We sell pool care gear to homeowners and want a cordless tracked pool cleaning robot under our own brand, built for us under contract at about 20,000 a year. Owners of pools up to about 100 m² are tired of hoses and floating cables. It should clean floor, walls and waterline for 3 hours on a charge, down to 3.5 m, in chlorinated water at 5 to 35 °C. Sealed parts must be IP68. It runs at 25.2 V, charges from the 29.4 V, 3 A charger we already sell, and should average 54 W.

One person has to carry it, so keep it under 9.5 kg and within 430 mm wide, 400 mm long and 280 mm high. The carrying grip must take 150 N, because people heave it out while it's still full, and it should let that water go by itself. It needs to filter at least 7.5 m³/h with a clean filter, catch sand down to 0.2 mm, and hold at least 1.5 litres or 20 N of wet leaves and sand. Emptying it must need no tools. A child's finger must not reach the pump's moving parts. The owner starts it with a button or sets it up from a phone before it goes under, and it must not run its pump dry.

This is a mid-priced product: cost matters, but returns for leaks would hurt us more. Our service partner should be able to change wearing parts and the battery. The contract maker is a normal appliance firm with plastics and rubber moulding, presswork, machining, casting, finishing and electronics assembly, in house or through regular suppliers, and it buys motors, seals, cells and fasteners from catalogues.

---

**1. What the pool asks for**

- Depth: 3.5 m of water gives 1,000 × 9.81 × 3.5 = 34 kPa on anything dry inside.
- Energy: 3 h at 54 W is 162 Wh.
- Walls: the robot must press itself on with water forces, so its weight in water has to be a few newtons, not tens.
- Handling: 150 N on the grip, 20 N in the basket.

**2. Flood the hull, keep one dry box**

Only motors, battery and board need to be dry. They share one PC-ABS box of 238 × 110 mm. Sealing the whole hull would add litres of air to ballast and long seams to keep tight. Separate pods would need cables and glands between them.

The box floor is 3.5 mm thick. As a clamped strip 103 mm wide it sees 0.5 × 0.0343 × 103² / 3.5² = 15 MPa, against about 50 at which PC-ABS yields. Its ribs stand near the ends and do not help the middle. Depth pushes the lid onto its gasket, a 3 mm silicone cord in a 2.3 mm groove, so squeezed by 23%. Sixteen screws hold it.

**3. Basket behind the box, pump above it**

Stacking the basket on the box would reach 17 + 129 + 112 = 258 mm, and its handle adds 51 mm: over the limit of 280. So the basket stands at the rear and the box ahead of it. Water rises through a 177 × 24 mm mouth in the belly and a silicone leaf into the basket, passes 180 micron mesh and leaves upward through an axial impeller.

A basket emptied from below would mean turning over an 8.3 kg robot. Here a rear hatch opens 110° and the basket lifts out by its handle.

**4. Energy for three hours**

Seven cells in series give 25.2 V, and 29.4 V when full. One string of 3.2 Ah holds 81 Wh, half the need. Two strings give 25.2 × 6.4 = 161 Wh, just short of the need.

At rated load the two drives take 0.35 A each and the pump 1.9 A: 2.6 × 25.2 = 66 W, or 2.5 h. Three hours leave the pump about 36 W. Power follows the cube of speed, so the controller must hold it near 3,190 rpm instead of 3,500.

**5. Moving the water and sticking to the wall**

The 58 mm impeller has 36 mm pitch. Without slip it would move 0.00275 m² × 0.036 m × 58.3/s = 20.8 m³/h. Losses should leave about 10.5, an estimate. About a sixth leaks past the filter through the hull's seams, so these are kept narrow or lapped.

The grille has about 2,130 mm² open, so the jet pushes with 1,000 × 0.00292² / 0.00213 = 4 N. Suction under the belly, ahead of a 260 mm scraper, should add about 3 N. With 2.5 N of weight in water the tracks need a friction coefficient of 2.5 / 7 = 0.36, or 0.43 at the three-hour speed.

Two foam floats sit high on the box lid, to keep the centre of buoyancy above the centre of mass.

**6. Tracks, wheels and steering**

Each track has its own motor, so the robot steers by speed difference. A motor on the wheel's axis would carry the track's pull on its shaft, right beside the seal. Instead the wheels turn on fixed 12 mm stainless axles, and a 12-tooth pinion drives a 40-tooth gear moulded on the front wheel.

- Speed: 78 × 12/40 = 23.4 rpm. At 473 mm of track per turn that is 0.18 m/s. In 3 h the 0.26 m scraper sweeps about 500 m², five times the largest pool, before turns.
- Pull: the motor gives 0.6 N m. With about 0.2 for the brush, 0.4 × 40/12 / 0.0753 = 17.7 N is left per track before losses, far more than the 2.5 N to be lifted.
- Jam: current is limited at 1.3 N m, so a tooth carries 1.3 / 0.012 = 108 N. At module 2 and 11.5 mm of contact that is about 19 MPa, under a third of acetal's yield strength of some 60.

The polyurethane track is moulded 8 mm short on 853 mm, so its stretch replaces a tensioner. Each run pulls about 25 N. The tracks reach 177.5 mm forward and the brush 172 mm, so the tracks meet a wall first.

**7. A brush without its own motor**

Two more gearmotors would add 0.68 kg, or 6.7 N, against a weight in water of 2.5 N. So each brush half is driven from the front wheel's gear through an idler. It turns at 78 rpm. Its fin tips move at 0.32 m/s against 0.18 m/s of travel, and so sweep dirt back to the mouth. The roller is split because the two tracks turn at different speeds.

**8. Shafts through the dry wall**

Each gearmotor is centred by a turned spigot in the same reamed bore that holds its 698 bearing and 8 × 19 × 7 seal. The bracket carries weight and torque, but does not centre the motor. The pump shaft has two greased seals in an anodised aluminium housing that stands in the stream and cools the motor. The seals are rated at 3 bar, against 0.34 bar.

**9. Lifting out, fingers and switching**

Two sprung flaps at the rear shut under suction and swing out to drain the hull. A sprung catch holds the hatch. Guards above and below the impeller leave gaps of at most 5.7 mm. A water sensor keeps the pump still while the sensor is dry. But its tip sits 33 mm below the impeller, which can still run in air when the robot is level, so the sensor must be raised above it. To take settings from a phone before the robot goes under, the board needs a radio, which is still to be specified. The latching button works the main switch, which cuts every bridge.

**10. How it is made at 20,000 a year**

- Hull, shell, hatch and covers: injection-moulded ASA, for sun and chlorine. Walls are mostly 2.2 to 3 mm, with draft and slides for side openings.
- Wheels, gears and brush bearings: moulded acetal, running wet.
- Basket: moulded PP with welded mesh. Impeller: glass-filled PP.
- Axles and idler studs: cold-headed 316, knurled for pressing in.
- Motor brackets, strap and pump plate: blanked 304. Spigots and seal housing: turned.
- Scraper, leaf and washer: die cut. Gasket, inlet seal and brush sleeves: moulded rubber.
- Bought: motors, battery, shaft seals, bearings, sensors, socket, button, glands and screws.

**11. Leads**

Battery and motor leads stay in the box. Three jacketed leads leave through M12 glands for socket, button and infrared sensor. Loops let the shell be lifted before they are unplugged. No lead crosses a moving joint.

**12. Assembly and service**

1. Fit rollers, scraper, inlet seal, flaps and brush support to the tub.
2. Build the box: gearmotors, bearings, seals, battery, then the lid with pump and board. Test for leaks. Add impeller and floats, and screw the box in.
3. Build the shell with grille, socket, button, grip pocket and hatch. Put in the basket, plug in the leads and set the shell on.
4. Fit brushes, side plates, pinions, wheels, tracks and wheel covers.

Tracks come off once the wheel covers are prised away. The brushes also need wheels, gears and a side plate off. The battery needs the wheel covers, shell and box lid off, and a new leak test.

**13. Check against the brief**

- Size: met, 388 × 355 × 245 mm over wheel covers, tracks and charging cap, against 430 × 400 × 280.
- Mass: met at the rated 8.3 kg, against 9.5. The pieces come to about 7.2 kg by estimate, and the floats suit that. Each extra 100 g without extra volume adds 1 N in water, so a robot at the full 8.3 kg would need over a litre more foam. The first robot must be weighed before the floats are fixed.
- 3 h and 54 W: missed. The pack gives 161 / 54 = 2.99 h with the pump held back and 2.5 h at full pump speed, with nothing over for ageing or the board. It needs larger cells, such as 3.5 Ah for 176 Wh; run time is then to be tested.
- Filtering 7.5 m³/h: to be tested. Estimates are 8.7 at full speed and 8.0 at the three-hour speed.
- Pool of 100 m²: area met, 500 m² against 100 of floor and, at 10 × 10 × 3.5 m, 140 of wall; full coverage to be tested.
- Walls and waterline: to be tested. Grip is the tightest margin, the centre of buoyancy is only about 5 mm above the centre of mass, and trapped air can take up to 1.2 N off the weight until the robot tilts. Track friction on wet tile must be measured; below 0.43, the floats must grow.
- 3.5 m, IP68, chlorine, 5 to 35 °C: to be tested.
- Voltage and charger: met. Seven cells give 25.2 V and charge to 29.4 V; 3 A is 0.47 C.
- Sand of 0.2 mm: to be tested. The 0.18 mm mesh stops it, but the sixth of the flow that leaks past the filter is not strained.
- Basket: met for volume, about 2 litres against 1.5; 20 N to be tested.
- Emptying without tools: met.
- Grip at 150 N and draining: to be tested.
- Child's finger: to be tested with a probe.
- Button: provided, to be tested.
- Dry-run lock: missed until its sensor is raised above the impeller; then to be tested.
- Phone: missed until the board has a radio.
- Service: met. Tracks are quick to change; brushes and battery are workshop jobs. Idler gears, on pressed studs, change with their side plate.
- Cost: not costed; quotes are needed before tooling.

A clogging basket raises the impeller's torque, so the board must also limit pump current. Without a tensioner, a worn track is replaced, not adjusted.

design.py (build123d, millimetres) builds the pieces and their assembly, and ends with product, the parts list, where each made piece names the folder of its shop programs. Its other words: bodies: what moves as one, the first standing still; joins: how the copies of a body hold; joints: a tree, each at 0 in the pose drawn; after: joints that move first; holds_by: the pair that keeps a setting, or hand, or load; stops: copies that meet at the end of a range; couples: gears, screws, belts and cables; rolls: how it runs on the floor; springs: their two ends; cables: drawn only; order: each copy with the way it comes from, and how far; show: about six seconds of the product at work; comes_out: pulls right out; along: threaded on before the wire is fixed; bends: pressed aside as the other moves; limbs: a latch, tab or flap that bends as part of its piece; carries: the load of its use; yearly: how many are made in a year; spec: the ratings, loads, sizes and flows of such a product; drives: what moves each axis. Part 1 of 4:

FILE: design.py
import math
from functools import cache
from itertools import accumulate

from build123d import *


# x runs across to the robot's right, y forward, z up. The end with the drain flaps is the rear.
SUB, CUT_TO = Mode.SUBTRACT, Mode.INTERSECT
ON_BASE = (Align.CENTER, Align.CENTER, Align.MIN)
SIDES = (-1, 1)
DRAFT, CORNER_R = 1, 2
SLOPE = math.tan(math.radians(DRAFT))
WALL_FILLET, THIN_FILLET, RIB_FILLET = 1.5, 1.2, 0.75  # inside corners of the mouldings: half the wall between walls, a quarter at ribs

# ---- Running gear
WHEEL_Y, AXLE_Z = 95, 82.5
TRACK_X, TRACK_W = 153, 33
BELT_R, BELT_T = 74, 3
CLEATS, CLEAT_ROOT, CLEAT_TIP, CLEAT_LEAD = 64, 3.4, 2.2, -2
TRACK_TEETH, WHEEL_TEETH, TOOTH_H = 2 * CLEATS, 71, 2.5
TRACK_PITCH = 4 * WHEEL_Y / (TRACK_TEETH - WHEEL_TEETH)
PITCH_R = WHEEL_TEETH * TRACK_PITCH / math.tau
TOOTH_MARGIN = 4  # the inner teeth stop short of the belt's edges
TRACK_SHORT = 8  # so much shorter than its way round the wheels; stretched on, each run pulls about 25 N
CLEAT_END = 1.5
WEB_X, WEB_T, RIM_X, RIM_R = 153.5, 3, 183, 68.5
HUB_X, HUB_END, HUB_D = 157, 181, 19
SPOKES, SPOKE_T, SPOKE_X = 4, 2.2, 175
SERVICE_R, SERVICE_D = 60.5, 14  # windows in the wheel, through which a driver reaches the shell's screws
HOOK_R, HOOK_W, HOOK_X, HOOK_BARB = 66.3, 12, 172, 0.7
SKIRT_NOTCH = HOOK_W + 4
COVER_R, COVER_X, COVER_EDGE_X, COVER_TOP_X, COVER_T = 72.5, 186.2, 189, 194, 2.2
PETALS, PETAL_FLOOR_X, SLIT_FLOOR_X = 5, 188.8, 190.6
PETAL_RIM = [(11, 0), (18, 6), (32, 15), (45, 19), (57, 16), (61, 8), (62, 0)]
PETAL_FLOOR = [(28, 0), (30, 6), (36, 11), (45, 14), (53, 12), (57, 6), (58, 0)]
SLIT_RIM = [(19, -1.5), (58, -7), (60, 0), (58, 7), (19, 1.5)]
SLIT_FLOOR = [(30, -0.8), (55, -4), (56.5, 0), (55, 4), (30, 0.8)]
PETAL_ANGLES = {1: 2, -1: 175}  # front and rear wheel
PANEL_H, PANEL_EDGE_X, PANEL_TOP_X, PANEL_R, PANEL_END, PANEL_T = 71, 188.5, 193, 75, 58, 2.5
PANEL_BEVEL_W, PANEL_BEVEL_H = 9, 1.2
PANEL_LOW_X, PANEL_POST_X, PANEL_POST_Z = 184, 178, 45  # the skirt ends outboard of the track's teeth
AXLE_D, AXLE_HEAD_D, AXLE_HEAD_T, AXLE_END, AXLE_TAP = 12, 17, 3, 181.4, 13
SEAT_D, JOURNAL_D, SEAT_END = AXLE_D - 0.1, AXLE_D - 0.2, HUB_X - 0.3

# ---- Gears between side plate and front wheel
MODULE, RING_TEETH, PINION_TEETH, SHIFT, BACKLASH = 2, 40, 12, 0.3, 0.4
GEAR_X, GEAR_W, RING_INSIDE_R = 140, 12, 34
RING_W, RING_LEAN, TOOTH_FLARE = 13, 0.12, 0.6
MESH, PINION_MESH = MODULE * (RING_TEETH + PINION_TEETH) / 2, 25.1
MOTOR_ANGLE, BRUSH_ANGLE, BRUSH_REACH = 215, -50, 58.5
IDLER_ANGLE = BRUSH_ANGLE + math.degrees(math.acos((BRUSH_REACH**2 + MESH**2 - PINION_MESH**2) / (2 * BRUSH_REACH * MESH)))
SHAFT_D, SHAFT_FLAT, SHAFT_END, PINION_X, PINION_HUB_D = 8, 3, 146.5, 132.5, 14
HUB_HOLE_D = PINION_HUB_D + 0.6
STUD_D, STUD_SHANK_D, STUD_ROOT, STUD_END, STUD_HEAD_D, STUD_HEAD_T = 8, 7, 130.3, 150.7, 12, 1.5
STUD_SEAT_D, STUD_JOURNAL_D, STUD_SHOULDER = STUD_SHANK_D - 0.1, STUD_D - 0.15, GEAR_X - 0.2


def from_front_axle(reach, angle):
    return WHEEL_Y + reach * math.cos(math.radians(angle)), AXLE_Z + reach * math.sin(math.radians(angle))


MOTOR_AT = from_front_axle(MESH, MOTOR_ANGLE)
IDLER_AT = from_front_axle(MESH, IDLER_ANGLE)
BRUSH_AT = from_front_axle(BRUSH_REACH, BRUSH_ANGLE)
BRUSH_TO_IDLER = math.degrees(math.atan2(IDLER_AT[1] - BRUSH_AT[1], IDLER_AT[0] - BRUSH_AT[0]))

# ---- Brush
BRUSH_WIPE, BRUSH_FINS, FIN_ROOT, FIN_TIP, FIN_START, BRUSH_RING_L = 1.7, 10, 1.8, 0.9, 3, 28.7  # the floor bends the fins back by the wipe
BRUSH_R = BRUSH_AT[1] + BRUSH_WIPE
CORE_D, CORE_L, CORE_X, CORE_COLLAR, CORE_HUB, CORE_FLAT, CORE_FLAT_L = 44, 119, 69.5, 3, 20, 4, 12
CORE_KEYS, CORE_KEY_W, CORE_KEY_H = 4, 2, 0.8
BRUSH_SHAFT_D, BRUSH_SHAFT_X, BRUSH_STEP_X, BUSH_X, BUSH_D, BUSH_FLAT = 10, 1, 9, 125.5, HUB_HOLE_D - 0.2, 6.3
BUSH_SEAT_X, BUSH_END = BUSH_X + 3, PINION_X - 0.3
SUPPORT_W, SUPPORT_TOP, SUPPORT_SCREW = 16, 77, 12

# ---- Chassis
HULL_X, HULL_R, WALL, SEAM_Z, SEAM_Y = 136, 73, 3, 89.4, 168.6
FLOOR_Z = AXLE_Z - HULL_R
PLATE_R, PLATE_RIM_X = 77, 151.5
PLATE_EARS = [[(125, 149.8), (125, 110), (166.5, 110), (165.3, 122), (152, 140), (144, 149.8)], [(-166.5, 110), (-150, 110), (-153, 133.5), (-165.3, 122)]]  # close the shell's corners
HOOD_R, FLOOR_RIB_YS = 41.5, (-22, 12, 32, 54)
TUB_SCREWS = [(-142, 34), (-75, 15.5), (75, 15.5), (158, 90.5)]
TUB_PEGS = [(-35, 15.5), (35, 15.5)]
SHELL_SCREWS = [(-153, 109), (156.5, 100)]
SIDE_BOSS_L, SIDE_BOSS_D = 12, 7.2
LOCATOR_XS, LOCATOR_Y, LOCATOR_T, LOCATOR_H, LOCATOR_PLAY = (-122, -45, 45, 122), 160.8, 2.2, 7.5, 0.15
SEAM_GROOVE = 0.6
INLET_Y, INLET_L, INLET_W, INLET_TOP = -65.5, 177, 24, 52
COLLAR_T, INLET_SEAL_H, INLET_SEAL_T, INLET_LIP = 2.5, 4.5, 1.1, 2.4
SCRAPER_Y, SCRAPER_L, SCRAPER_T, SCRAPER_Z, SCRAPER_TOP = -90, 260, 2, 1, 18
ROLLER_XS, ROLLER_Y, ROLLER_Z, ROLLER_D, ROLLER_W = (-80, 0, 80), -127, 26, 26, 9
FORK_EAR_X, FORK_EAR_Z, FORK_TOP, ROLLER_PIN_L = 13, 7, 16.5, 18  # the pin is shut in between the tub's bosses
FLAP_X, FLAP_W, FLAP_Y, FLAP_LOW, FLAP_TOP, FLAP_RIBS = 65.5, 95, -154, 39.5, 65.5, 7
FLAP_PIN_Y, FLAP_PIN_Z, FLAP_PIN_D, FLAP_PIN_L, FLAP_OPEN = -169.3, 72, 3, 24, 60
LUG_W, LUG_H, LUG_REACH, LUG_STOCK, FLAP_LAND = 3.8, 8.4, 4, 1.25, 2.5
KNUCKLE_X, KNUCKLE_W, KNUCKLE_TOP, KNUCKLE_PARTING = 40.5, 14, 81, -165.9
SPRING_WIRE, SPRING_R, SPRING_COILS, SPRING_PITCH, SPRING_ROOM = 0.5, 2.05, 6, 0.55, 4.6
SPRING_LEGS, SPRING_HEADINGS = (10.5, 8.5), (174, -81.5)
SPRING_L = SPRING_PITCH * (SPRING_COILS + (SPRING_HEADINGS[0] - SPRING_HEADINGS[1]) / 360)

# ---- Skin of shell and hatch. Each row is half of a crease, from the rear middle round the right side to the front middle.
SKIN_T = 2.7
STATIONS = [40, 31, 24, 30, 44, 41, 54, 50, 30, 29, 35, 34]
CREASE_Y, CREASE_Z, SKIRT_X = 165.5, 122.5, 148
SILL = [(0, -161, 139), (55, -160, 139), (100, -156, 141), (137, -141, 147), (146, -108, 157), (147, -52, 158), (147, -5, 158), (147, 52, 158), (146, 116, 156), (137, 151, 143), (95, 161.5, 141), (45, 163.5, 141), (0, 163.5, 141)]
WAIST = [(0, -157, 149.5), (53, -155, 151.5), (90, -150.5, 156.5), (118, -140, 164), (139, -105, 175), (144, -50, 179), (145, -5, 179), (145, 52, 178), (141, 113, 174), (122, 147, 166), (85, 158, 163), (42, 160.5, 162), (0, 161.5, 162)]
STEP_FOOT = [(0, -155, 152), (52, -153, 154), (87.5, -148, 159.5), (112.5, -136.5, 169), (130, -102, 180), (133, -49, 185), (133.5, -5, 186), (133.5, 52, 186), (131, 111, 183), (116, 144, 177), (82, 155, 174), (41, 158, 173), (0, 159, 173)]
STEP_TOP = [(0, -153.5, 153.5), (51, -151.5, 155.5), (86, -146.5, 161), (111, -135, 172), (128, -101, 186), (131.5, -48, 193), (132, -5, 194), (132, 52, 194), (129.5, 110, 191), (114.5, 142.5, 186), (81, 153.5, 183), (40, 156.5, 182), (0, 157.5, 182)]
FLANK_FOOT = [(0, -152, 155), (50, -150, 157), (85, -145, 162.5), (109, -133, 174), (125, -100, 188), (128.5, -47, 196), (129, -5, 197), (129, 52, 197), (126, 109, 195), (112, 140, 191), (79, 151, 188), (39, 154, 187), (0, 155, 187)]
SHOULDER = [(0, -150, 167), (45, -148, 169), (75, -142, 176), (91, -124, 189), (101, -86, 203), (108, -41, 211), (113, -5, 214.5), (113, 47, 216), (112, 102, 217.5), (99, 132, 219), (71, 143, 220), (35, 146, 221), (0, 147, 221)]
LEDGE = [(0, -137, 187), (35, -135, 188.5), (59, -128, 192.5), (76, -112, 201), (85, -82, 209.5), (92, -42, 216), (96, -5, 218), (97, 45, 219), (97, 88, 219), (88, 118, 220.5), (63, 130, 222), (31, 133, 223), (0, 134, 223)]
TRIM_OUT = [(0, -131, 198.5), (32, -129, 200), (53, -122, 202), (66, -109, 206.5), (73, -84, 213), (78, -45, 222), (82, -5, 225), (87, 42, 226), (89, 80, 223), (79, 107, 222), (57, 118, 222), (28, 121, 222), (0, 122, 222)]
TRIM_IN = [(0, -118, 209), (26, -115, 210), (45, -106, 212), (56, -93, 215), (62, -75, 218.5), (66, -42, 224), (71, -5, 227), (76, 39, 228), (78, 74, 225), (70, 98, 223), (50, 108, 223), (25, 111, 223), (0, 112, 223)]
HATCH_EDGE = [(0, -159, 143), (54, -158, 143), (95, -152, 148), (126, -136, 158), (140, -107, 166), (144, -50, 170), (145, -5, 172), (145, 52, 172), (141, 108, 168), (121, 143, 160), (85, 155, 155), (42, 158, 155), (0, 159, 155)]
CROWN_Y, CROWN_Z, CROWN_LONG_R, CROWN_CROSS_R, DECK_DROP = 25, 231, 480, 900, 5.2
TRIM_T, TRIM_END_Y, OVERLAY_GAP = 2, 78, 0.1
SPLIT_Y, SPLIT_Z, SPLIT_GAP, TAB_R = -2, 225, 2.2, 43
HATCH_GAP, LAP_GAP = 0.2, 0.15  # narrow, since the pump draws through them past the filter
LAP_ROOT, LAP_REACH, LAP_T = 4, 3.6, 1.8  # the shell's ledge under the cross seam
RECESS_TOP, RECESS_LOW, RECESS_TOP_X, RECESS_LOW_X, RECESS_Y, TONGUE_Z = 142.5, 101, 54, 24, -150, 123.5
RECESS_R, RECESS_BEVEL = 8, 1.3
VENT_X, VENT_Y, VENT_D = 102, 106, 3
GRIP = [(0, 86), (40, 86), (76, 86), (91, 90), (92, 101), (84, 115), (62, 126), (31, 130), (0, 131)]
GRIP_LIP_Z, GRIP_FLOOR_Z, GRIP_WINDOW_W = 209, 186, 110
LIP_T, LIP_STEPS, LIP_FILLET = 2.2, 32, [(0.2, 1.6), (0.8, 0.5), (2.2, -0.3)]  # the fillet: so far out from the lip's back, so far under the roof
GRIP_POCKET, GRIP_POCKET_Y, GRIP_FLANGE, GRIP_NOTCH_X = (199, 88, 10), 128, 4, 90
GRIP_SCREWS = [(-30, 75), (30, 75), (-104, 92), (104, 92)]
PUMP_Y, GRILLE_D, GRILLE_Z, GRILLE_T, GRILLE_SPOKES = 12, 70, 226.5, 3.5, 6
PORT_X, PORT_Y, PORT_Z, PORT_D, PORT_T = 58, 68, 223, 20, 4
CAP_D, CAP_H, CAP_RIBS, CAP_THREAD, CAP_PITCH, CAP_TAP = 31, 16, 28, 24, 1.5, 10.5
CAP_Z, CAP_WASHER_D = PORT_Z + 2.1, 22.8
SENSOR_Z = 106
SENSOR_WAY = Vector(0, CREASE_Z - SEAM_Z, SEAM_Y - CREASE_Y).normalized()
HINGE_X, HINGE_Y, HINGE_Z, HINGE_R, HINGE_W, HINGE_T, HATCH_OPEN = 76, 28, 211, 43, 18, 4, 110
ARM_Z, ARM_SCREW_YS, BRACKET_SCREW_X, BRACKET_Z, HINGE_PIN_L, STOP_Y = 207, (-24, -44), 17.5, 208, 26, 3
CATCH_Z, CATCH_Y, CATCH_SCREW_X, CATCH_SCREW_Y, CATCH_W, CATCH_T = 168, -141.5, 6, -131, 26, 0.6
CATCH_BEND_R, LIP_W, LIP_Y, LIP_Z = 2.5, 28, -143.6, RECESS_TOP - 3.5
HATCH_TRIM_PEGS = [(x * s, y) for x, y in [(74, -16), (66, -82), (30, -123)] for s in SIDES]
SIDE_TRIM_PEGS = [(78, 10), (83, 66)]
INSET_PEGS = [(x * s, y) for x, y in [(52, -25), (34, -97)] for s in SIDES]
TOP_PANEL_PEGS = [(x * s, y) for x, y in [(52, 6), (16, 68)] for s in SIDES]
SHELL_PEGS, HATCH_PEGS = TOP_PANEL_PEGS + [(s * x, y) for x, y in SIDE_TRIM_PEGS for s in SIDES], HATCH_TRIM_PEGS + INSET_PEGS
PEG_D, PEG_STOCK, PEG_HEAD, PEG_PAD_D, PIN_SEAT_D = 2.5, 4.3, (5, 3.6, 1.3), 6.4, 3.96  # the stock is staked into the head

# ---- Pump, sealed box and basket
DUCT_D, DUCT_LOW, DUCT_EAR_Z, DUCT_EAR_R, DUCT_EAR_ANGLES, VANES = 61, 190, 213, 42, (0, 90, 180), 5
DUCT_T, GUARD_RINGS, GUARD_RIBS, GUARD_R, DUCT_GUIDE_TOP = 2.4, (10.4, 17.5, 24.5), 28, 30, 209  # no gap of either guard is over 5.7 wide
IMPELLER_D, IMPELLER_Z, IMPELLER_H, BLADES, BLADE_SWEEP = 58, 191, 18, 3, 84
BLADE_SECTION = [(0, 0.5), (0.25, 1.5), (0.5, 2.1), (0.7, 2.2), (0.85, 1.9), (0.95, 1.3), (1, 0.5)]  # a hydrofoil: share of the chord from its tail, thickness
BLADE_PITCH = 36  # for 10.5 m3/h with a clean basket at 3500 rpm, within the motor's rated torque
PUMP_SHAFT_TOP, PUMP_FACE_Z, PUMP_D, PUMP_L, PUMP_PCD, PUMP_PILOT = 203, 152, 57, 55, 38.9, 25  # face of a round 57 mm brushless motor
PUMP_PLATE, PUMP_PLATE_SCREWS = (82, 50, 2), [(x, y) for x in (-35, 35) for y in (-15, 15)]
HOUSING_BASE_D, HOUSING_BASE_T, HOUSING_D, HOUSING_H, HOUSING_ROOF, HOUSING_HOLE_D = 50, 4, 28, 32, 1.5, 9
O_RING_D, O_RING_CORD, O_GROOVE_Z, O_GROOVE_W, O_GROOVE_D, COLLAR_TOP = 24, 2.5, 17, 3.3, 24.2, 174
PUMP_PLATE_Z, PUMP_PLATE_HOLE_D, PILOT_DEPTH, PILOT_PLAY = PUMP_FACE_Z + HOUSING_BASE_T, HOUSING_D + 0.3, 2.3, 0.04
BOX_Y, BOX_L, BOX_W, BOX_R, BOX_LOW, BOX_TOP, BOX_T, FLANGE = 31, 238, 110, 16, 17, 120, 3.5, 12
BOX_FLOOR, BOX_FILLET, SEAL_BOSS_D = BOX_LOW + BOX_T, BOX_T / 2, 26.5
GROOVE_W, GROOVE_H, GASKET_D = 3.8, 2.3, 3
LID_Z, LID_TOP, TURRET_TOP, TURRET = BOX_TOP + GROOVE_H, 146, 170, (96.6, 68.6)
LID_SCREWS = [(x, BOX_Y + s * 62) for x in (-96, -48, 0, 48, 96) for s in SIDES] + [(s * 126, BOX_Y + y) for y in (-36, 0, 42) for s in SIDES]
PLATE_STOP, PLATE_STOP_PLAY = (2, 8), 0.4
PLATE_STOP_X, PLATE_STOP_YS = BOX_L / 2 + FLANGE + PLATE_STOP_PLAY, [BOX_Y + s * (BOX_W / 2 - BOX_R) for s in SIDES]
BOX_FEET = [(s * x, y) for x, y in [(100, -6), (16, 72)] for s in SIDES]
SEAL_D, SEAL_W, BEARING_W, SEAL_X = 19, 7, 6, 124  # shaft seal 8 x 19 x 7 and ball bearing 698
SEAL_SEAT_D = SEAL_D - 0.04
MOTOR_SHAFT_D = SHAFT_D - 0.02  # 8 f7: a bearing slips on, since a motor bears no press on its shaft
MOTOR_X, MOTOR_D, MOTOR_L, MOTOR_PCD, MOTOR_PILOT = 104, 36, 78, 28, 18
SPIGOT_T, SPIGOT_D, SPIGOT_BORE, SPIGOT_L = 4, SEAL_SEAT_D - PILOT_PLAY, 16, SEAL_X - BEARING_W - MOTOR_X
MOTOR_BRACKET_X = MOTOR_X + SPIGOT_T
MOTOR_FOOT_Z, MOTOR_BRACKET_T, MOTOR_BRACKET_W, MOTOR_BRACKET_HOLE_D = 30.5, 1.5, 53, 19.4
MOTOR_SCREWS = [(x, y) for x in (-9, -27) for y in (-22, 22)]
BATTERY, BATTERY_Y, STRAP_T, STRAP_W, STRAP_Z, STRAP_SCREW_X = (132, 43, 70), 4, 1, 20, 31, 75  # fourteen sleeved cells, with their protection board along one side
BOARD, BOARD_R, BOARD_X, BOARD_Y, BOARD_Z, BOARD_T = (78, 92), 5, 73, 32, 132.4, 1.6
BOARD_HOLES = [(x, y) for x in (-33, 19) for y in (-41, 41)]
PLUGS = {"battery": (33, -32), "pump": (33, -14), "halls": (33, 4), "button": (33, 20), "charger": (33, 36), "sensor": (20.5, 25), "water": (-2, 17), "left motor": (4, 40), "right motor": (-17, 40)}
GLANDS, GLAND_Z = [(x, 64) for x in (-26, 0, 26)], LID_TOP + 1.2
CLIP_X, CLIP_Y, LEAD_D = 96, 56, 4
WATER_SENSOR_AT = (-62, 30)
LID_HOLES = [*GLANDS, WATER_SENSOR_AT]
FLOAT_X, FLOAT_Y, FLOAT_SIZE, FLOAT_PEG = 107, 6, (30, 60, 50), 22  # high and amidships: the robot sinks level, by about 2.5 N, and lands on its tracks
BASKET_Y, BASKET_L, BASKET_W, BASKET_R, BASKET_LOW, BASKET_TOP, BASKET_T, BASKET_DRAFT = -88, 228, 98, 12, 44, 156, 2.2, 1.5
GUIDE_X, GUIDE_Y, GUIDE_TOP, GUIDE_PLAY = 100, 35, 72, 0.4
MOUTH_Y, MOUTH_L, MOUTH_W, CHIMNEY_W = -62, 180, 20, 37
CHIMNEY_TOP, LEAF_PEGS, LEAF_PEG_Y, LEAF_T, MESH_T = 78, (-75, -25, 25, 75), -79, 1, 0.3
LEAF_BAR, LEAF_ROOT_Y = (176, 8, 2.5), LEAF_PEG_Y + 5
LEAF_PEG_D, LEAF_PEG_STOCK, LEAF_PEG_HEAD = 3.6, 5.4, (7, 5, 1.8)
WINDOW_ROWS, WINDOW_H = (75, 124), 42
HANDLE_TOP, LATCH_W, LATCH_T, LATCH_L, LATCH_CATCH, LATCH_BARB = 207, 30, 2, 24, 17, 0.8
LATCH_X = BASKET_L / 2 + 2.2


# ---------------------------------------------------------------- Shapes that many pieces use
def block(x0, x1, y0, y1, z0, z1):
    return Solid.make_box(x1 - x0, y1 - y0, z1 - z0, Plane((x0, y0, z0)))


def taper_pin(at, way, d, length, draft=DRAFT):
    """A round boss or core pin that narrows from its root."""
    return Solid.make_cone(d / 2, d / 2 - length * math.tan(math.radians(draft)), length, Plane(at, z_dir=way))


def rod(at, way, d, length):
    return Solid.make_cylinder(d / 2, length, Plane(at, z_dir=way))


def pilot(at, way, screw, depth):
    """The cored hole for a thread-forming screw."""
    return taper_pin(at, way, 0.8 * screw, depth, 0.5)


def stake(at, way, d, grip, stock, head, staked):
    """A peg through a stack as thick as grip: with its heat-staked head, or as moulded, longer by the stock for it."""
    if not staked:
        return taper_pin(at, way, d, grip + stock, 0.5)
    wide, narrow, height = head
    return taper_pin(at, way, d, grip, 0.5) + Solid.make_cone(wide / 2, narrow / 2, height, Plane(Vector(at) + Vector(way) * grip, z_dir=way))


def between(*outlines):
    """A solid with straight flanks from each outline to the next."""
    return Solid.make_loft([o.faces()[0].outer_wire() if o.faces() else o for o in outlines], ruled=True)


def rounded_outline(length, width, radius, at, grow=0):
    with BuildSketch(Plane(at)) as outline:
        RectangleRounded(length + 2 * grow, width + 2 * grow, radius + grow)
    return outline.sketch


def drafted(length, width, radius, at, height, draft=DRAFT, grow=0):
    """A round-cornered block that narrows from its face at `at`, upward or downward."""
    far = Vector(at) + Vector(0, 0, height)
    return between(rounded_outline(length, width, radius, at, grow), rounded_outline(length, width, radius, far, grow - abs(height) * math.tan(math.radians(draft))))


def blended(base, features, radius):
    """Walls, ribs or bosses on a base, with a fillet at their roots."""
    joined = base.fuse(*features)
    return joined.fillet(radius, new_edges(base, *features, combined=joined))


def add_blended(builder, features, radius):
    add(blended(builder.part, features, radius), mode=Mode.REPLACE)


def spared(room, features, radius, where=lambda edge: True):
    """A room less the walls, ribs or bosses that stand in it, with a fillet at their roots."""
    left = max(room.cut(*features).solids(), key=lambda s: s.volume)
    return left.fillet(radius, new_edges(room, *features, combined=left).filter_by(where))


def roots(builder, axis, end=0):
    """The edges at the low (0) or high (-1) end of the last feature, where it stands on the piece."""
    return builder.edges(Select.LAST).group_by(axis)[end]


def round_end(solid, axis, end, radius):
    """Rounds the edges at the low (0) or high (-1) end of a solid."""
    return solid.fillet(radius, solid.edges().group_by(axis)[end])


def corners(points):
    return Wire.make_polygon([Vector(p) for p in points])


def corner_at(section, *places):
    """The corners of a sketch that lie at these places."""
    return [section.vertices().sort_by_distance(place)[0] for place in places]


def polar(r, degrees, z=0):
    return Vector(r * math.cos(math.radians(degrees)), r * math.sin(math.radians(degrees)), z)


def both_sides(*shapes):
    return [*shapes, *(s.mirror(Plane.YZ) for s in shapes)]


# ---------------------------------------------------------------- The skin
def all_round(half):
    points = [Vector(p) for p in half]
    return points + [Vector(-p.X, p.Y, p.Z) for p in points[-2:0:-1]]


def moved_in(half, inward=0, up=0):
    """The same crease, further in (seen from above) and higher."""
    points, out = all_round(half), []
    for k in range(len(half)):
        steps = [Vector(d.X, d.Y).normalized() for d in (points[k] - points[k - 1], points[k + 1] - points[k])]
        along = (steps[0] + steps[1]).normalized()
        out.append(tuple(points[k] + Vector(-along.Y, along.X) * inward + Vector(0, 0, up)))
    return out


def levelled(half, z):
    return [(p[0], p[1], z) for p in half]


def crease(half):
    """A closed smooth line in four runs: right side, front, left side, rear."""
    points, steps, runs = all_round(half), STATIONS + STATIONS[::-1], []
    point, step = lambda k: points[k % 24], lambda k: steps[k % 24]
    heading = lambda k: ((point(k + 1) - point(k)) * (step(k - 1) / step(k)) + (point(k) - point(k - 1)) * (step(k) / step(k - 1))) / (step(k - 1) + step(k))
    for first in (3, 9, 15, 21):
        marks = [0, *accumulate(step(k) for k in range(first, first + 6))]
        runs.append(Edge.make_spline([point(k) for k in range(first, first + 7)], [heading(first), heading(first + 6)], parameters=marks, scale=False))
    return Wire(runs)


def square_crease(x, y, z):
    return corners([(x, -y, z), (x, y, z), (-x, y, z), (-x, -y, z)])


def closed(*bands):
    """A solid from bands of creases; a band of three or more is one flowing surface."""
    faces = [f for band in bands for f in Shell.make_loft(band, ruled=len(band) == 2).faces()]
    return Solid(Shell([Face(bands[0][0]), *faces, Face(bands[-1][-1])])).fix()


def crown(x, y):
    return CROWN_Z - (y - CROWN_Y) ** 2 / (2 * CROWN_LONG_R) - x * x / (2 * CROWN_CROSS_R)


def on_crown(row, drop):
    return [(p[0], p[1], crown(p[0], p[1]) - drop) for p in row]


def eased(before, row, after, run):
    """Three lines that round a crease between its neighbours, so far each way."""
    toward = lambda other: [Vector(p) + (Vector(q) - Vector(p)).normalized() * run for p, q in zip(row, other)]
    start, end = toward(before), toward(after)
    return [crease([tuple(p) for p in line]) for line in (start, [(a + b + Vector(p) * 2) / 4 for a, b, p in zip(start, end, row)], end)]


def deck(inward, drop):
    """The crowned top inside the trim, as rings that close in on the outlet."""
    edge = moved_in(TRIM_IN, inward)
    rings = [[(x * f, PUMP_Y + (y - PUMP_Y) * f) for x, y, _ in edge] for f in (1, 0.7, 0.4, 0.1)]
    rings = [on_crown(ring, drop) for ring in rings]
    return [crease(r) for r in (*rings[:-1], levelled(rings[-1], crown(0, PUMP_Y) - drop))]


def facet(z):
    """How far out the flat facet above the level seam lies, at front and rear."""
    return SEAM_Y + (CREASE_Y - SEAM_Y) * (z - SEAM_Z) / (CREASE_Z - SEAM_Z)


@cache
def skin(wall=0):
    """The body above the level seam; with a wall, the room inside it."""
    below = 2 * bool(wall)
    foot = square_crease(SKIRT_X + 1 - wall, facet(SEAM_Z - below) - 1.1 * wall, SEAM_Z - below)
    knee = square_crease(SKIRT_X - wall, facet(CREASE_Z - 0.3 * wall) - 1.1 * wall, CREASE_Z - 0.3 * wall)
    sill = moved_in(SILL, wall, -0.6 * wall)
    terraces = [moved_in(row, 0.9 * wall, -0.9 * wall) for row in (WAIST, STEP_FOOT, STEP_TOP, FLANK_FOOT, SHOULDER, LEDGE)]
    terraces += [moved_in(TRIM_OUT, 0.6 * wall, -TRIM_T - wall), moved_in(TRIM_IN, -0.4 * wall, -TRIM_T - 1.1 * wall)]
    rows = [sill, *terraces, *(on_crown(moved_in(TRIM_IN, inward - 0.4 * wall), DECK_DROP + wall) for inward in (3, 6))]
    hollow, run = ((0, 2, 4, 7), THIN_FILLET) if wall else ((1, 3, 8), RIB_FILLET)  # the creases that would be notches in the wall are rounded
    turns = [eased(*rows[k:k + 3], run) if k in hollow else [crease(row)] for k, row in enumerate(rows[1:-1])]
    links = [[turn[-1], after[0]] for turn, after in zip(turns, turns[1:])]
    top = [turns[-1][-1], *deck(3 - 0.4 * wall, DECK_DROP + wall)[1:]]
    return closed([foot, knee], [knee, crease(sill), turns[0][0]], *links, *(turn for turn in turns if len(turn) > 1), top)


def behind_split(gap, lean=0.45, tab_lean=14):
    """All that lies behind the cross seam, less the round tab that carries the outlet. Both lean the way that the hatch's edge swings."""
    side = [(-220, 60), (SPLIT_Y - 11, 60), *((SPLIT_Y + lean * (z - SPLIT_Z), z) for z in (214, 234)), (SPLIT_Y + 8, 300), (-220, 300)]
    room = Solid.extrude(Face(corners([(-200, y - gap / 2, z) for y, z in side])), (400, 0, 0))
    return room - taper_pin((0, PUMP_Y, SPLIT_Z - 25), (0, 0, 1), 2 * TAB_R + 50 * math.tan(math.radians(tab_lean)) + gap, 110, tab_lean)


def behind_top_split(gap):
    """The same for trims and panels, whose ends stand nearly upright."""
    return behind_split(gap, 0.12, 3)


def recess(grow=0, low=RECESS_LOW, y=RECESS_Y):
    """The trapezoid finger recess in the rear wall."""
    lean = (RECESS_TOP_X - RECESS_LOW_X) / (RECESS_TOP - RECESS_LOW)
    half = lambda z: RECESS_LOW_X + lean * (z - RECESS_LOW) + 1.25 * grow
    ends = [(low - grow, y + grow - 1), (RECESS_TOP + 6, y + grow)]
    room = between(*(corners([(-half(z), -200, z), (half(z), -200, z), (half(z), back, z), (-half(z), back, z)]) for z, back in ends))
    return room.fillet(RECESS_R + grow, room.edges().filter_by(Axis.Y).group_by(Axis.Z)[0]) if low == RECESS_LOW else room


def recess_bevel():
    """Breaks the edge round the foot of the finger recess, and runs out under the hatch's tongue."""
    def outline(grow, depth):
        top = CREASE_Z - 1
        half = lambda z: RECESS_LOW_X + (RECESS_TOP_X - RECESS_LOW_X) * (z - RECESS_LOW) / (RECESS_TOP - RECESS_LOW)
        right = [(half(RECESS_LOW - grow) + 1.25 * grow, RECESS_LOW - grow), (half(top) - 0.2, top)]
        face = Face(corners([(x, depth - facet(z), z) for x, z in right + [(-x, z) for x, z in right[::-1]]]))
        return face.fillet_2d(RECESS_R + grow, face.vertices().group_by(Axis.Z)[0])
    return between(outline(-0.3, RECESS_BEVEL + 0.3), outline(RECESS_BEVEL + 0.3, -0.3))


def above_hatch_edge(lift=0):
    rows = [levelled(moved_in(HATCH_EDGE, 26), 132), moved_in(HATCH_EDGE, 19, lift), moved_in(HATCH_EDGE, -10, lift), levelled(moved_in(HATCH_EDGE, -18), 290)]
    return closed(*([crease(a), crease(b)] for a, b in zip(rows, rows[1:])))


def hatch_seat():
    """The level top of the recess's back wall, on which the hatch rests."""
    return drafted(64, 12, 1, (0, RECESS_Y + 2, RECESS_TOP), 9, -3)


@cache
def hatch_opening():
    ledge = skin(SKIN_T + LAP_GAP) - behind_split(2 * LAP_REACH)
    return ((above_hatch_edge() & behind_split(-SPLIT_GAP)) - ledge) + hatch_seat()


@cache
def hatch_room():
    return (above_hatch_edge(HATCH_GAP) & behind_split(SPLIT_GAP)).fuse(recess(-HATCH_GAP, TONGUE_Z - HATCH_GAP), hatch_seat())


def grip_opening(z0, in0, z1, in1):
    return between(*(Wire(Edge.make_spline(all_round(moved_in(levelled(GRIP, z), inward)), periodic=True, parameters=list(range(17)))) for z, inward in ((z0, in0), (z1, in1))))


@cache
def grip_lip(grow=0):
    """The back of the lip round the grip opening."""
    def line(out, heights):
        rim = Edge.make_spline(all_round(moved_in(levelled(GRIP, 0), -out - grow)), periodic=True, parameters=list(range(17)))
        return [rim @ (k / (2 * LIP_STEPS)) + (0, 0, z - grow) for k, z in enumerate(heights)]
    roof = [height_of(skin(SKIN_T), p.X, p.Y) for p in line(LIP_T + 1 - grow, [0] * (LIP_STEPS + 1))]
    level = lambda z: [z] * (LIP_STEPS + 1)
    lines = [line(LIP_T, level(GRIP_LIP_Z)), *(line(LIP_T + out, [z - below for z in roof]) for out, below in LIP_FILLET), line(LIP_T + 3, level(240))]
    foot, *turn, top = [Wire(Edge.make_spline(all_round(half), periodic=True, parameters=list(range(2 * LIP_STEPS + 1)))) for half in lines]
    return closed([foot, turn[0]], turn, [turn[-1], top])


def side_cut():
    """What the right side plate takes from the shell."""
    def outline(x, r):
        with BuildSketch(Plane.YZ.offset(x)) as side:
            with Locations((0, AXLE_Z)):
                SlotCenterToCenter(2 * WHEEL_Y, 2 * r)
            with Locations((0, 100)):
                Rectangle(500, 100 + 2 * (r - PLATE_R))
        return side.sketch
    return between(outline(HULL_X, PLATE_R + 0.1), outline(HULL_X + 80, PLATE_R + 1.5))


def trim_band(lift=0, grow=0):
    """The closed band from which the three trims are cut."""
    rows = [(TRIM_OUT, -grow, OVERLAY_GAP - TRIM_T), (TRIM_OUT, -grow, lift), (TRIM_IN, grow, lift), (TRIM_IN, grow, OVERLAY_GAP - TRIM_T)]
    rings = [crease(moved_in(*row)) for row in rows]
    return Solid(Shell([f for pair in zip(rings, rings[1:] + rings[:1]) for f in Shell.make_loft(pair, ruled=True).faces()])).fix()


def inset_plate():
    """The glossy plate from which hatch inset and top panel are cut."""
    under, over = deck(3.4, DECK_DROP - OVERLAY_GAP), deck(3.4, DECK_DROP - TRIM_T)
    return closed(under[::-1], [under[0], over[0]], over)


def height_of(shape, x, y):
    """How high a shape's top lies at a place."""
    return max(p.Z for p, _ in shape.find_intersection_points(Axis((x, y, 0), (0, 0, 1))))


@cache
def pad_height(x, y):
    """The level face under the skin on which a peg's head is staked."""
    return round(min(height_of(skin(SKIN_T), x + p.X, y + p.Y) for p in (polar(PEG_PAD_D / 2, 90 * k) for k in range(4))) - 0.4, 1)


def pegs(places, staked):
    roots = [(x, y, height_of(skin(), x, y) + 1) for x, y in places]
    return [stake((x, y, z), (0, 0, -1), PEG_D, z - pad_height(x, y), PEG_STOCK, PEG_HEAD, staked) for x, y, z in roots]


def peg_pads(places):
    return [taper_pin((x, y, pad_height(x, y)), (0, 0, 1), PEG_PAD_D, 10, -2) for x, y in places]


def peg_holes(places):
    return [taper_pin((x, y, pad_height(x, y) - 1), (0, 0, 1), PEG_D + 0.05, 14, -2) for x, y in places]


def roof_boss(x, y, z, screw, d):
    """A screw boss that hangs from the skin down to z; its hole stops inside the wall."""
    roof = height_of(skin(SKIN_T), x, y)
    return taper_pin((x, y, z), (0, 0, 1), d, 245 - z, -0.5) - pilot((x, y, z), (0, 0, 1), screw, roof - z)


def side_boss(y, z, up, reach=40):
    """A boss for a side plate screw, filled to the wall above (1) or below (-1) it."""
    with BuildSketch(Plane.YZ.offset(HULL_X - SIDE_BOSS_L)) as section:
        with BuildLine():
            r = SIDE_BOSS_D / 2
            Polyline((y - r, z), (y - r - reach / 100, z + reach * up), (y + r + reach / 100, z + reach * up), (y + r, z))
            ThreePointArc((y + r, z), (y, z - r * up), (y - r, z))
        make_face()
    lean = Solid.extrude(Face(corners([(HULL_X - SIDE_BOSS_L + dx, y - 6, z + dz * up) for dx, dz in [(-1, -5), (0.9, -5), (0.1, reach + 1), (-1, reach + 1)]])), (0, 12, 0))
    return Solid.extrude(section.sketch.face(), (SIDE_BOSS_L + 1, 0, 0)) - lean


# ---------------------------------------------------------------- Shell, hatch and what lies on them
@cache
def shell_outside():
    """The skin with the flat pads that carry socket and button."""
    pads = [taper_pin((s * PORT_X, PORT_Y, PORT_Z), (0, 0, -1), 28, PORT_T + 1, -2) for s in SIDES]
    return skin().fuse(*pads)


@cache
def shell_inside():
    """The room in the shell, less all that stands in it.."""
    bosses = [roof_boss(x, y, GRIP_FLOOR_Z + SKIN_T, 3.5, 7) for x, y in GRIP_SCREWS]
    bosses += [roof_boss(p.X, PUMP_Y + p.Y, DUCT_EAR_Z, 2.9, 6) for p in (polar(DUCT_EAR_R, a) for a in DUCT_EAR_ANGLES)]
    bosses += [roof_boss(s * HINGE_X + d * BRACKET_SCREW_X, HINGE_Y, BRACKET_Z, 2.9, 6) for s in SIDES for d in SIDES]
    bosses += [b for y, z in SHELL_SCREWS for b in both_sides(side_boss(y, z, 1, 60))]
    stops = [drafted(2 * BRACKET_SCREW_X + 1, 2.4, 0.6, (s * HINGE_X, STOP_Y, HINGE_Z + HINGE_T / 2 + 20), -20, 0.6) for s in SIDES]
    stops += [drafted(2, HINGE_Y - STOP_Y - 2, 0.6, (s * HINGE_X + d * BRACKET_SCREW_X, (HINGE_Y + STOP_Y) / 2 - 1, HINGE_Z + 22), -22, 0.6) for s in SIDES for d in SIDES]
    pocket = recess(SKIN_T) & block(-70, 70, -180, -100, 90, RECESS_TOP + 8)
    lip = block(-LIP_W / 2, LIP_W / 2, RECESS_Y, LIP_Y, LIP_Z, RECESS_TOP + 4)
    ledge = (behind_split(-2 * LAP_ROOT) - behind_split(2 * LAP_REACH + 1)) - skin(SKIN_T + LAP_T)
    jaw = LOCATOR_T / 2 + LOCATOR_PLAY + 0.9
    forks = [drafted(1.8, 6, 0.5, (x + d * jaw, s * (SEAM_Y - 3), SEAM_Z - 3), 45, -0.5) for x in LOCATOR_XS[1:3] for s in SIDES for d in SIDES]
    room = spared(skin(SKIN_T), [pocket], THIN_FILLET, lambda edge: edge.center().Z < RECESS_TOP - 2)
    room = room.cut(ledge).cut(*bosses, *stops, *forks, *peg_pads(SHELL_PEGS), grip_lip()).cut(lip)
    pads = [taper_pin((s * PORT_X, PORT_Y, PORT_Z - PORT_T), (0, 0, 1), 30, 8, -3) for s in SIDES]
    room = room.cut(*pads).fuse(*(taper_pin((s * PORT_X, PORT_Y, PORT_Z - PORT_T), (0, 0, -1), 29, 8, -3) for s in SIDES))
    return max(room.solids(), key=lambda s: s.volume)


def shell_top_cuts():
    holes = peg_holes(SHELL_PEGS)
    holes += [taper_pin((s * VENT_X, VENT_Y, 212), (0, 0, 1), VENT_D - 0.6, 10, -4) for s in SIDES]  # let the air out as it sinks
    holes += [taper_pin((s * PORT_X, PORT_Y, PORT_Z - PORT_T), (0, 0, 1), PORT_D + 0.4, 15, -1) for s in SIDES]
    holes += [taper_pin((s * PORT_X, PORT_Y, PORT_Z), (0, 0, 1), 28.4, 8, -5) for s in SIDES]
    outlet = taper_pin((0, PUMP_Y, 219), (0, 0, 1), DUCT_D + 5.4, 15, -3)
    lead_in = between(*(corners([(s * (LIP_W / 2 + 1 + dz * math.tan(math.radians(5))), LIP_Y + dy, LIP_Z + dz) for dy, dz in ((-5.6, 4), (0.6, 0), (2, 4))]) for s in SIDES))
    well = recess()
    well = well.fillet(THIN_FILLET, [edge for edge in well.faces().sort_by(Axis.Y)[-1].edges() if edge.center().Z < RECESS_TOP])
    return [hatch_opening(), well + recess_bevel(), grip_opening(GRIP_LIP_Z, 0.4, 240, -0.3), outlet, lead_in, *holes]


def boss_pocket(y, z):
    """Cores out the fill between a side boss and the skin above it."""
    def section(x, inset):
        ends = [y + s * (1.9 - inset) for s in SIDES]
        return corners([*((x, v, z + 3.4 + inset) for v in ends), *((x, v, height_of(skin(SKIN_T), HULL_X, v) - 3 * inset) for v in ends[::-1])])
    return between(section(HULL_X, 0), section(HULL_X - SIDE_BOSS_L + 1.8, 0.2))


def shell_side_slide():
    """The arch, the screw holes, and the pockets that core out their bosses."""
    return side_cut().fuse(*(boss_pocket(y, z) for y, z in SHELL_SCREWS), *(pilot((HULL_X, y, z), (-1, 0, 0), 3.5, SIDE_BOSS_L - 1.2) for y, z in SHELL_SCREWS))


def shell_front_slide():
    """The hand window under the grip, and the sensor's hole.."""
    low = GRIP_FLOOR_Z + SKIN_T
    with BuildSketch(Plane((0, 136, (low + GRIP_LIP_Z) / 2), x_dir=(1, 0, 0), z_dir=(0, 1, 0))) as window:
        RectangleRounded(GRIP_WINDOW_W, GRIP_LIP_Z - low, 8)
    return [Solid.extrude_taper(window.sketch.face(), (0, 90, 0), -DRAFT), taper_pin((0, facet(SENSOR_Z) - 6, SENSOR_Z), (0, 1, 0), PORT_D + 0.4, 60, -1)]


def make_shell():
    with BuildPart() as shell:
        add(shell_outside())
        add(shell_inside(), mode=SUB)
        for cut in (*shell_top_cuts(), *both_sides(shell_side_slide()), *shell_front_slide()):
            add(cut, mode=SUB)
    return shell.part


@cache
def hatch_inside():
    """The room under the hatch, less its bosses and the wall on which it rests, which shuts the finger recess off from the suction.."""
    bosses = [roof_boss(s * HINGE_X, y, ARM_Z, 2.9, 6) for s in SIDES for y in ARM_SCREW_YS]
    bosses += [roof_boss(s * CATCH_SCREW_X, CATCH_SCREW_Y, CATCH_Z, 2.9, 6) for s in SIDES]
    rests = [drafted(1.6, 16, 0.4, (s * (RECESS_TOP_X + 2), RECESS_Y - 6.5, RECESS_TOP), 45, -0.5) for s in SIDES]
    with BuildSketch(Plane.YZ.offset(-RECESS_TOP_X - 2)) as section:  # the crotch between wall and skin is rounded
        with Locations((RECESS_Y, RECESS_TOP)):
            Polygon((0.4, 0), (2, 0), (2.4, 45), (-2.2, 45), (-2.2, 7.8), (0.3, 9), align=None)
        fillet(corner_at(section, (RECESS_Y, RECESS_TOP + 9)), RIB_FILLET)
    wall = Solid.extrude(section.sketch.face(), (2 * RECESS_TOP_X + 4, 0, 0))
    return skin(SKIN_T).cut(*bosses, *rests, wall, *peg_pads(HATCH_PEGS))


def hatch_top_cuts():
    return peg_holes(HATCH_PEGS)


def make_hatch():
    with BuildPart() as hatch:
        add(skin())
        add(hatch_inside(), mode=SUB)
        add(hatch_room(), mode=CUT_TO)
        add(hatch_top_cuts(), mode=SUB)
    return hatch.part


def make_hatch_trim(staked=True):
    with BuildPart() as trim:
        add(trim_band())
        add(behind_top_split(SPLIT_GAP), mode=CUT_TO)
        add(pegs(HATCH_TRIM_PEGS, staked))
    return trim.part


def make_right_trim(staked=True):
    with BuildPart() as trim:
        add(trim_band())
        add(block(0, 120, -30, TRIM_END_Y, 200, 240), mode=CUT_TO)
        add(behind_top_split(-SPLIT_GAP), mode=SUB)
        add(pegs(SIDE_TRIM_PEGS, staked))
    return trim.part


def make_left_trim(staked=True):
    with BuildPart() as trim:
        add(mirror(make_right_trim(staked), Plane.YZ, mode=Mode.PRIVATE))
    return trim.part


def make_hatch_inset(staked=True):
    with BuildPart() as inset:
        add(inset_plate())
        add(behind_top_split(SPLIT_GAP), mode=CUT_TO)
        add(pegs(INSET_PEGS, staked))
    return inset.part


def make_top_panel(staked=True):
    with BuildPart() as panel:
        add(inset_plate())
        add(behind_top_split(-SPLIT_GAP), mode=SUB)
        add(block(-120, 120, GRIP[0][1] - 1, 140, 200, 240), mode=SUB)
        with Locations((0, PUMP_Y, 225)):
            Cylinder(GRILLE_D / 2 + 0.3, 30, mode=SUB)
        for s in SIDES:
            add(Solid.extrude(Face(Wire([Edge.make_circle(15.8, Plane((s * PORT_X, PORT_Y, 210)))])), (0, 0, 30)), mode=SUB)
            add(block(*sorted((s * PORT_X, s * 100)), PORT_Y - 15, 100, 210, 240), mode=SUB)
            add(block(*sorted((s * (PORT_X - 15), s * 100)), PORT_Y, 100, 210, 240), mode=SUB)
        add(pegs(TOP_PANEL_PEGS, staked))
    return panel.part


def make_grip_pocket():
    """Closes the hull under the carrying grip. Its rear wall ends under the grip's lip, clear of the panel nuts at any angle.."""
    with BuildPart() as pocket:
        with BuildSketch(Plane.XY.offset(GRIP_FLOOR_Z)):
            with Locations((0, GRIP_POCKET_Y - GRIP_FLANGE / 2)):
                RectangleRounded(GRIP_POCKET[0] + 2 * WALL_FILLET, GRIP_POCKET[1] + GRIP_FLANGE + 2 * WALL_FILLET, GRIP_POCKET[2])
            with Locations(*GRIP_SCREWS):
                Circle(7)
                Circle(1.95, mode=SUB)
        extrude(amount=SKIN_T)
        foot = (0, GRIP_POCKET_Y, GRIP_FLOOR_Z + SKIN_T)
        add(drafted(*GRIP_POCKET, foot, 40, 0.6) - drafted(*GRIP_POCKET, foot, 40, -0.6, -2.4))
        fillet(roots(pocket, Axis.Z), THIN_FILLET)
        add(skin(SKIN_T + LAP_GAP), mode=CUT_TO)
        add(block(-GRIP_NOTCH_X, GRIP_NOTCH_X, 0, GRIP[0][1] + 2, GRIP_LIP_Z - LAP_GAP, 240), mode=SUB)
        add(grip_lip(LAP_GAP), mode=SUB)
        add([rod((x, y, 220), (0, 0, -1), 7.8, 220 - foot[2]) for x, y in GRIP_SCREWS[2:]], mode=SUB)
    return pocket.part


def make_guide_ring():
    """The impeller's duct, with a bell mouth, straightening vanes, and rings that keep a child's finger out.."""
    r, ear_low = DUCT_D / 2, DUCT_EAR_Z - 3
    with BuildPart() as ring:
        with BuildSketch(Plane.XZ):
            Polygon((r + 0.25, DUCT_LOW + 2), (r + 1.2, DUCT_LOW), (r + DUCT_T, DUCT_LOW), (r + 2.8, DUCT_EAR_Z), (r + 2.55, GRILLE_Z), (r + 0.25, GRILLE_Z), (r, DUCT_EAR_Z), align=None)
            for guard in GUARD_RINGS:
                Polygon((guard - 0.8, DUCT_EAR_Z), (guard + 0.8, DUCT_EAR_Z), (guard + 0.7, DUCT_EAR_Z + 5), (guard - 0.7, DUCT_EAR_Z + 5), align=None)
        revolve()
        add(taper_pin((0, 0, DUCT_EAR_Z), (0, 0, 1), 8, GRILLE_Z - DUCT_EAR_Z))
        with PolarLocations(r / 2 + 2, VANES, 90) as places:
            vanes = [p * drafted(r - 0.5, 2.2, 0.5, (0, 0, DUCT_EAR_Z), 10) for p in places.locations]
        add(vanes)
        for angle in DUCT_EAR_ANGLES:
            with BuildSketch(Plane.XY.offset(ear_low).rotated((0, 0, angle))):
                with Locations((DUCT_EAR_R - 3, 0)):
                    RectangleRounded(15, 10, 2)
                with Locations((DUCT_EAR_R, 0)):
                    Circle(1.65, mode=SUB)
            extrude(amount=3)
        add(pilot((0, 0, GRILLE_Z), (0, 0, -1), 2.9, 11), mode=SUB)
    return ring.part

def make_grille():
    """The guard rings of the guide ring lie under it."""
    r = GRILLE_D / 2
    with BuildPart() as grille:
        with BuildSketch(Plane.XZ):
            Polygon((r - 5, 0), (r, 0), (r - 0.1, 2.3), (r - 1.4, GRILLE_T), (r - 4.9, GRILLE_T), align=None)
            Polygon((17, 0), (19.5, 0), (19.4, 3), (17.1, 3), align=None)
            Polygon((1.65, 0), (5.5, 0), (5.4, 3), (3.1, 3), (3, 1.5), (1.65, 1.5), align=None)
        revolve()
        with BuildSketch():
            with PolarLocations(18, GRILLE_SPOKES, 30):
                Rectangle(27, 2.4)
        extrude(amount=2.8, taper=2)
    return grille.part


def make_cap():
    r = CAP_D / 2
    with BuildPart() as cap:
        with BuildSketch(Plane.XZ):
            Polygon((CAP_THREAD / 2, 0), (r - 1, 0), (r - 1.2, CAP_H - 3), (r - 4.5, CAP_H), (2, CAP_H), (2, CAP_H + 2), (3.5, CAP_H + 2.2), (3.4, CAP_H + 3.6), (0, CAP_H + 3.6),
                    (0, CAP_H - 3), ((CAP_THREAD - CAP_PITCH) / 2 - 0.05, CAP_H - 3), ((CAP_THREAD - CAP_PITCH) / 2, CAP_TAP), (CAP_THREAD / 2, CAP_TAP), align=None)
        revolve()
        with BuildSketch():
            with PolarLocations(r - 1, CAP_RIBS):
                Rectangle(2, 1.8)
        extrude(amount=CAP_H - 4, taper=DRAFT)
    return cap.part


def make_cap_washer():
    """Wedged in the cap, it seals the charging socket: squeezed by a fifth, or by a quarter when the cap meets the flange.."""
    with BuildPart() as washer:
        with BuildSketch():
            Circle(CAP_WASHER_D / 2)
            Circle(7, mode=SUB)
        extrude(amount=2)
    return washer.part


def hinge_arm_outline(z, inset):
    half, foot = HINGE_T / 2 - inset, ARM_Z - HINGE_Z - HINGE_T / 2
    tail = ARM_SCREW_YS[1] - HINGE_Y - 5 + inset
    spoke = [Vector(p).rotate(Axis.Z, HATCH_OPEN - 90) for p in ((half, -60), (half, 0), (-half, 0), (-half, -HINGE_R), (half, -HINGE_R))]  # level when the hatch is open
    with BuildSketch(Plane.XY.offset(z)) as outline:
        Circle(HINGE_R + half)
        Circle(HINGE_R - half, mode=SUB)
        Polygon((tail, foot + half), (tail, -60), spoke[0], spoke[1], (-HINGE_R / 2, foot + half), align=None, mode=CUT_TO)
        Polygon((tail, foot + half), (tail, foot - half), (-HINGE_R, foot - half), (-HINGE_R, foot + half), align=None)
        Polygon(*spoke[1:], align=None)
        Circle(4.5 - inset)
    return outline.sketch


def make_hinge_arm():
    """A gooseneck, drawn about its pin."""
    with BuildPart() as arm:
        add(between(hinge_arm_outline(0, 0), hinge_arm_outline(HINGE_W / 2, 0.15)))
        mirror(about=Plane.XY)
        add([taper_pin((0, 0, 0), (0, 0, s), 4.2, HINGE_W / 2, -0.6) for s in SIDES], mode=SUB)
        add(hinge_arm_holes(), mode=SUB)
    return arm.part


def hinge_arm_holes():
    return [rod((y - HINGE_Y, ARM_Z - HINGE_Z - HINGE_T - 0.1, 0), (0, 1, 0), 3.3, 60) for y in ARM_SCREW_YS]


def make_hinge_bracket():
    """Drawn about the hinge pin. Its screws stand in line with the pin, and their bosses keep it in.."""
    gap, seat = HINGE_W / 2 + 0.3, BRACKET_Z - HINGE_Z
    with BuildPart() as bracket:
        with BuildSketch(Plane.XY.offset(seat)):
            with Locations((0, 3.5)):
                RectangleRounded(2 * BRACKET_SCREW_X + 9, 18, 3)
            Rectangle(2 * gap, 14, mode=SUB)
            with Locations(*((s * BRACKET_SCREW_X, 0) for s in SIDES)):
                Circle(1.65, mode=SUB)
        extrude(amount=-3)
        add([drafted(3.6, 11, 0.5, (s * (gap + 1.8), 0, seat), 5 - seat) for s in SIDES])
        Cylinder(PIN_SEAT_D / 2, 40, rotation=(0, 90, 0), mode=SUB)
    return bracket.part


def strip(points, thickness, radius, width):
    """A bent strip with rounded ends: its middle line in the XZ plane, its width along y."""
    with BuildSketch(Plane.XZ) as section:
        with BuildLine():
            FilletPolyline(*points, radius=radius + thickness / 2)
        trace(line_width=thickness)
    bent = extrude(section.sketch, amount=width / 2, both=True, mode=Mode.PRIVATE)
    ends = [Vector(x, s * width / 2, z) for x, z in (points[0], points[-1]) for s in SIDES]
    return bent.solid().fillet(CORNER_R, [e for e in bent.edges() if any((e.center() - p).length < 0.01 for p in ends)])


CATCH_LINE = [(-5, -CATCH_T / 2), *((CATCH_SCREW_Y - CATCH_Y + x, z) for x, z in ((0, -CATCH_T / 2), (0, -28.3), (3.8, -29.7)))]


def make_catch():
    """A leaf whose hook snaps under the lip behind the finger recess, and holds against the water in the hull as the robot is lifted out."""
    with BuildPart() as catch:
        add(strip(CATCH_LINE, CATCH_T, CATCH_BEND_R, CATCH_W))
        with Locations(*((0, s * CATCH_SCREW_X) for s in SIDES)):
            Cylinder(1.65, 4, mode=SUB)
    return catch.part


# ---------------------------------------------------------------- Chassis
def tub_section(inset):
    """The tub's side view, on its outer face or so far inside it, closed over the top."""
    r, hood, top = HULL_R - inset, HOOD_R + inset, SEAM_Z + 40
    rear = lambda a: (-WHEEL_Y + polar(r, a).X, AXLE_Z + polar(r, a).Y)
    over = lambda a: (BRUSH_AT[0] + polar(hood, a).X, BRUSH_AT[1] + polar(hood, a).Y)
    nose = (SEAM_Y + 30, over(100)[1] + (SEAM_Y + 30 - over(100)[0]) * math.tan(math.radians(10.5)))
    with BuildSketch(Plane.YZ.offset(-HULL_X - 1)) as section:
        with BuildLine():
            Polyline(rear(184), (rear(184)[0] - (top - rear(184)[1]) * math.tan(math.radians(4)), top), (nose[0], top), nose, over(100))
            ThreePointArc(over(100), over(140), over(177))
            Polyline(over(177), (over(177)[0] - 1.6, AXLE_Z - r), rear(270))
            ThreePointArc(rear(270), rear(225), rear(184))
        make_face()
        fillet(section.vertices().group_by(Axis.Y)[0].sort_by(Axis.X)[-1], WALL_FILLET + WALL - inset)  # where the floor meets the brush's hood
    return Solid.extrude(section.sketch.face(), (2 * HULL_X + 2, 0, 0))


def knuckle_xs():
    return [s * FLAP_X + d * KNUCKLE_X for s in SIDES for d in SIDES]


def flap_opening(x):
    """The drain opening, with a land all round on which the flap seats, and the two knuckle pockets above it."""
    def slab(x, width, side):
        return between(*(corners([(x + dx * (width / 2 + (back - y) * SLOPE), y, z) for dx, z in ((-1, low), (1, low), (1, high), (-1, high))]) for back in [side[0][0]] for y, low, high in side))
    top, behind = FLAP_TOP + 0.5, FLAP_Y + 2.2
    mouth = slab(x, FLAP_W + 0.6, [(behind, FLAP_LOW - 0.3, top), (-215, FLAP_LOW - 0.3 - 0.6 * (215 + behind), top + 1)])
    way = slab(x, FLAP_W - 4, [(behind + 4, FLAP_LOW + 3, FLAP_TOP - FLAP_LAND - 0.1), (behind - 1, FLAP_LOW + 2.9, FLAP_TOP - FLAP_LAND)])
    pockets = [round_end(slab(x + d * KNUCKLE_X, KNUCKLE_W + 0.6, [(-157, top + 2.5, KNUCKLE_TOP), (-215, top + 1.5, KNUCKLE_TOP + 1)]), Axis.Y, -1, THIN_FILLET) for d in SIDES]
    throats = [slab(x + d * KNUCKLE_X, KNUCKLE_W + 0.4, [(-162, top - 2, top + 4), (-215, top - 2, top + 5)]) for d in SIDES]
    return mouth.fuse(way, *pockets, *throats)


def flap_lugs(staked):
    """Each is moulded as a fork that opens to the rear; the pin is laid in, and the prongs are heat-staked shut round it."""
    pin, across, root = (-HULL_X, FLAP_PIN_Y, FLAP_PIN_Z), (1, 0, 0), 3
    with BuildSketch(Plane.XZ.offset(-FLAP_PIN_Y - root)) as roots:
        with Locations(*((x + d * (KNUCKLE_W / 2 + 2.5), FLAP_PIN_Z) for x in knuckle_xs() for d in SIDES)):
            RectangleRounded(LUG_W, LUG_H, 1)
    lugs = [Solid.extrude_taper(f, (0, -root - LUG_REACH - (0 if staked else LUG_STOCK), 0), 2) for f in roots.sketch.faces()]
    seat = rod(pin, across, FLAP_PIN_D, 2 * HULL_X)
    if staked:
        rounding = rod(pin, across, LUG_H + 0.4, 2 * HULL_X) + block(-HULL_X, HULL_X, FLAP_PIN_Y, 0, 0, SEAM_Z)
        return [(lug & rounding) - seat for lug in lugs]
    mouth = corners([(-HULL_X, FLAP_PIN_Y - dy, FLAP_PIN_Z + s * (FLAP_PIN_D / 2 + dy * SLOPE)) for dy, s in ((0, -1), (8, -1), (8, 1), (0, 1))])
    return [lug.cut(seat, Solid.extrude(Face(mouth), (2 * HULL_X, 0, 0))) for lug in lugs]
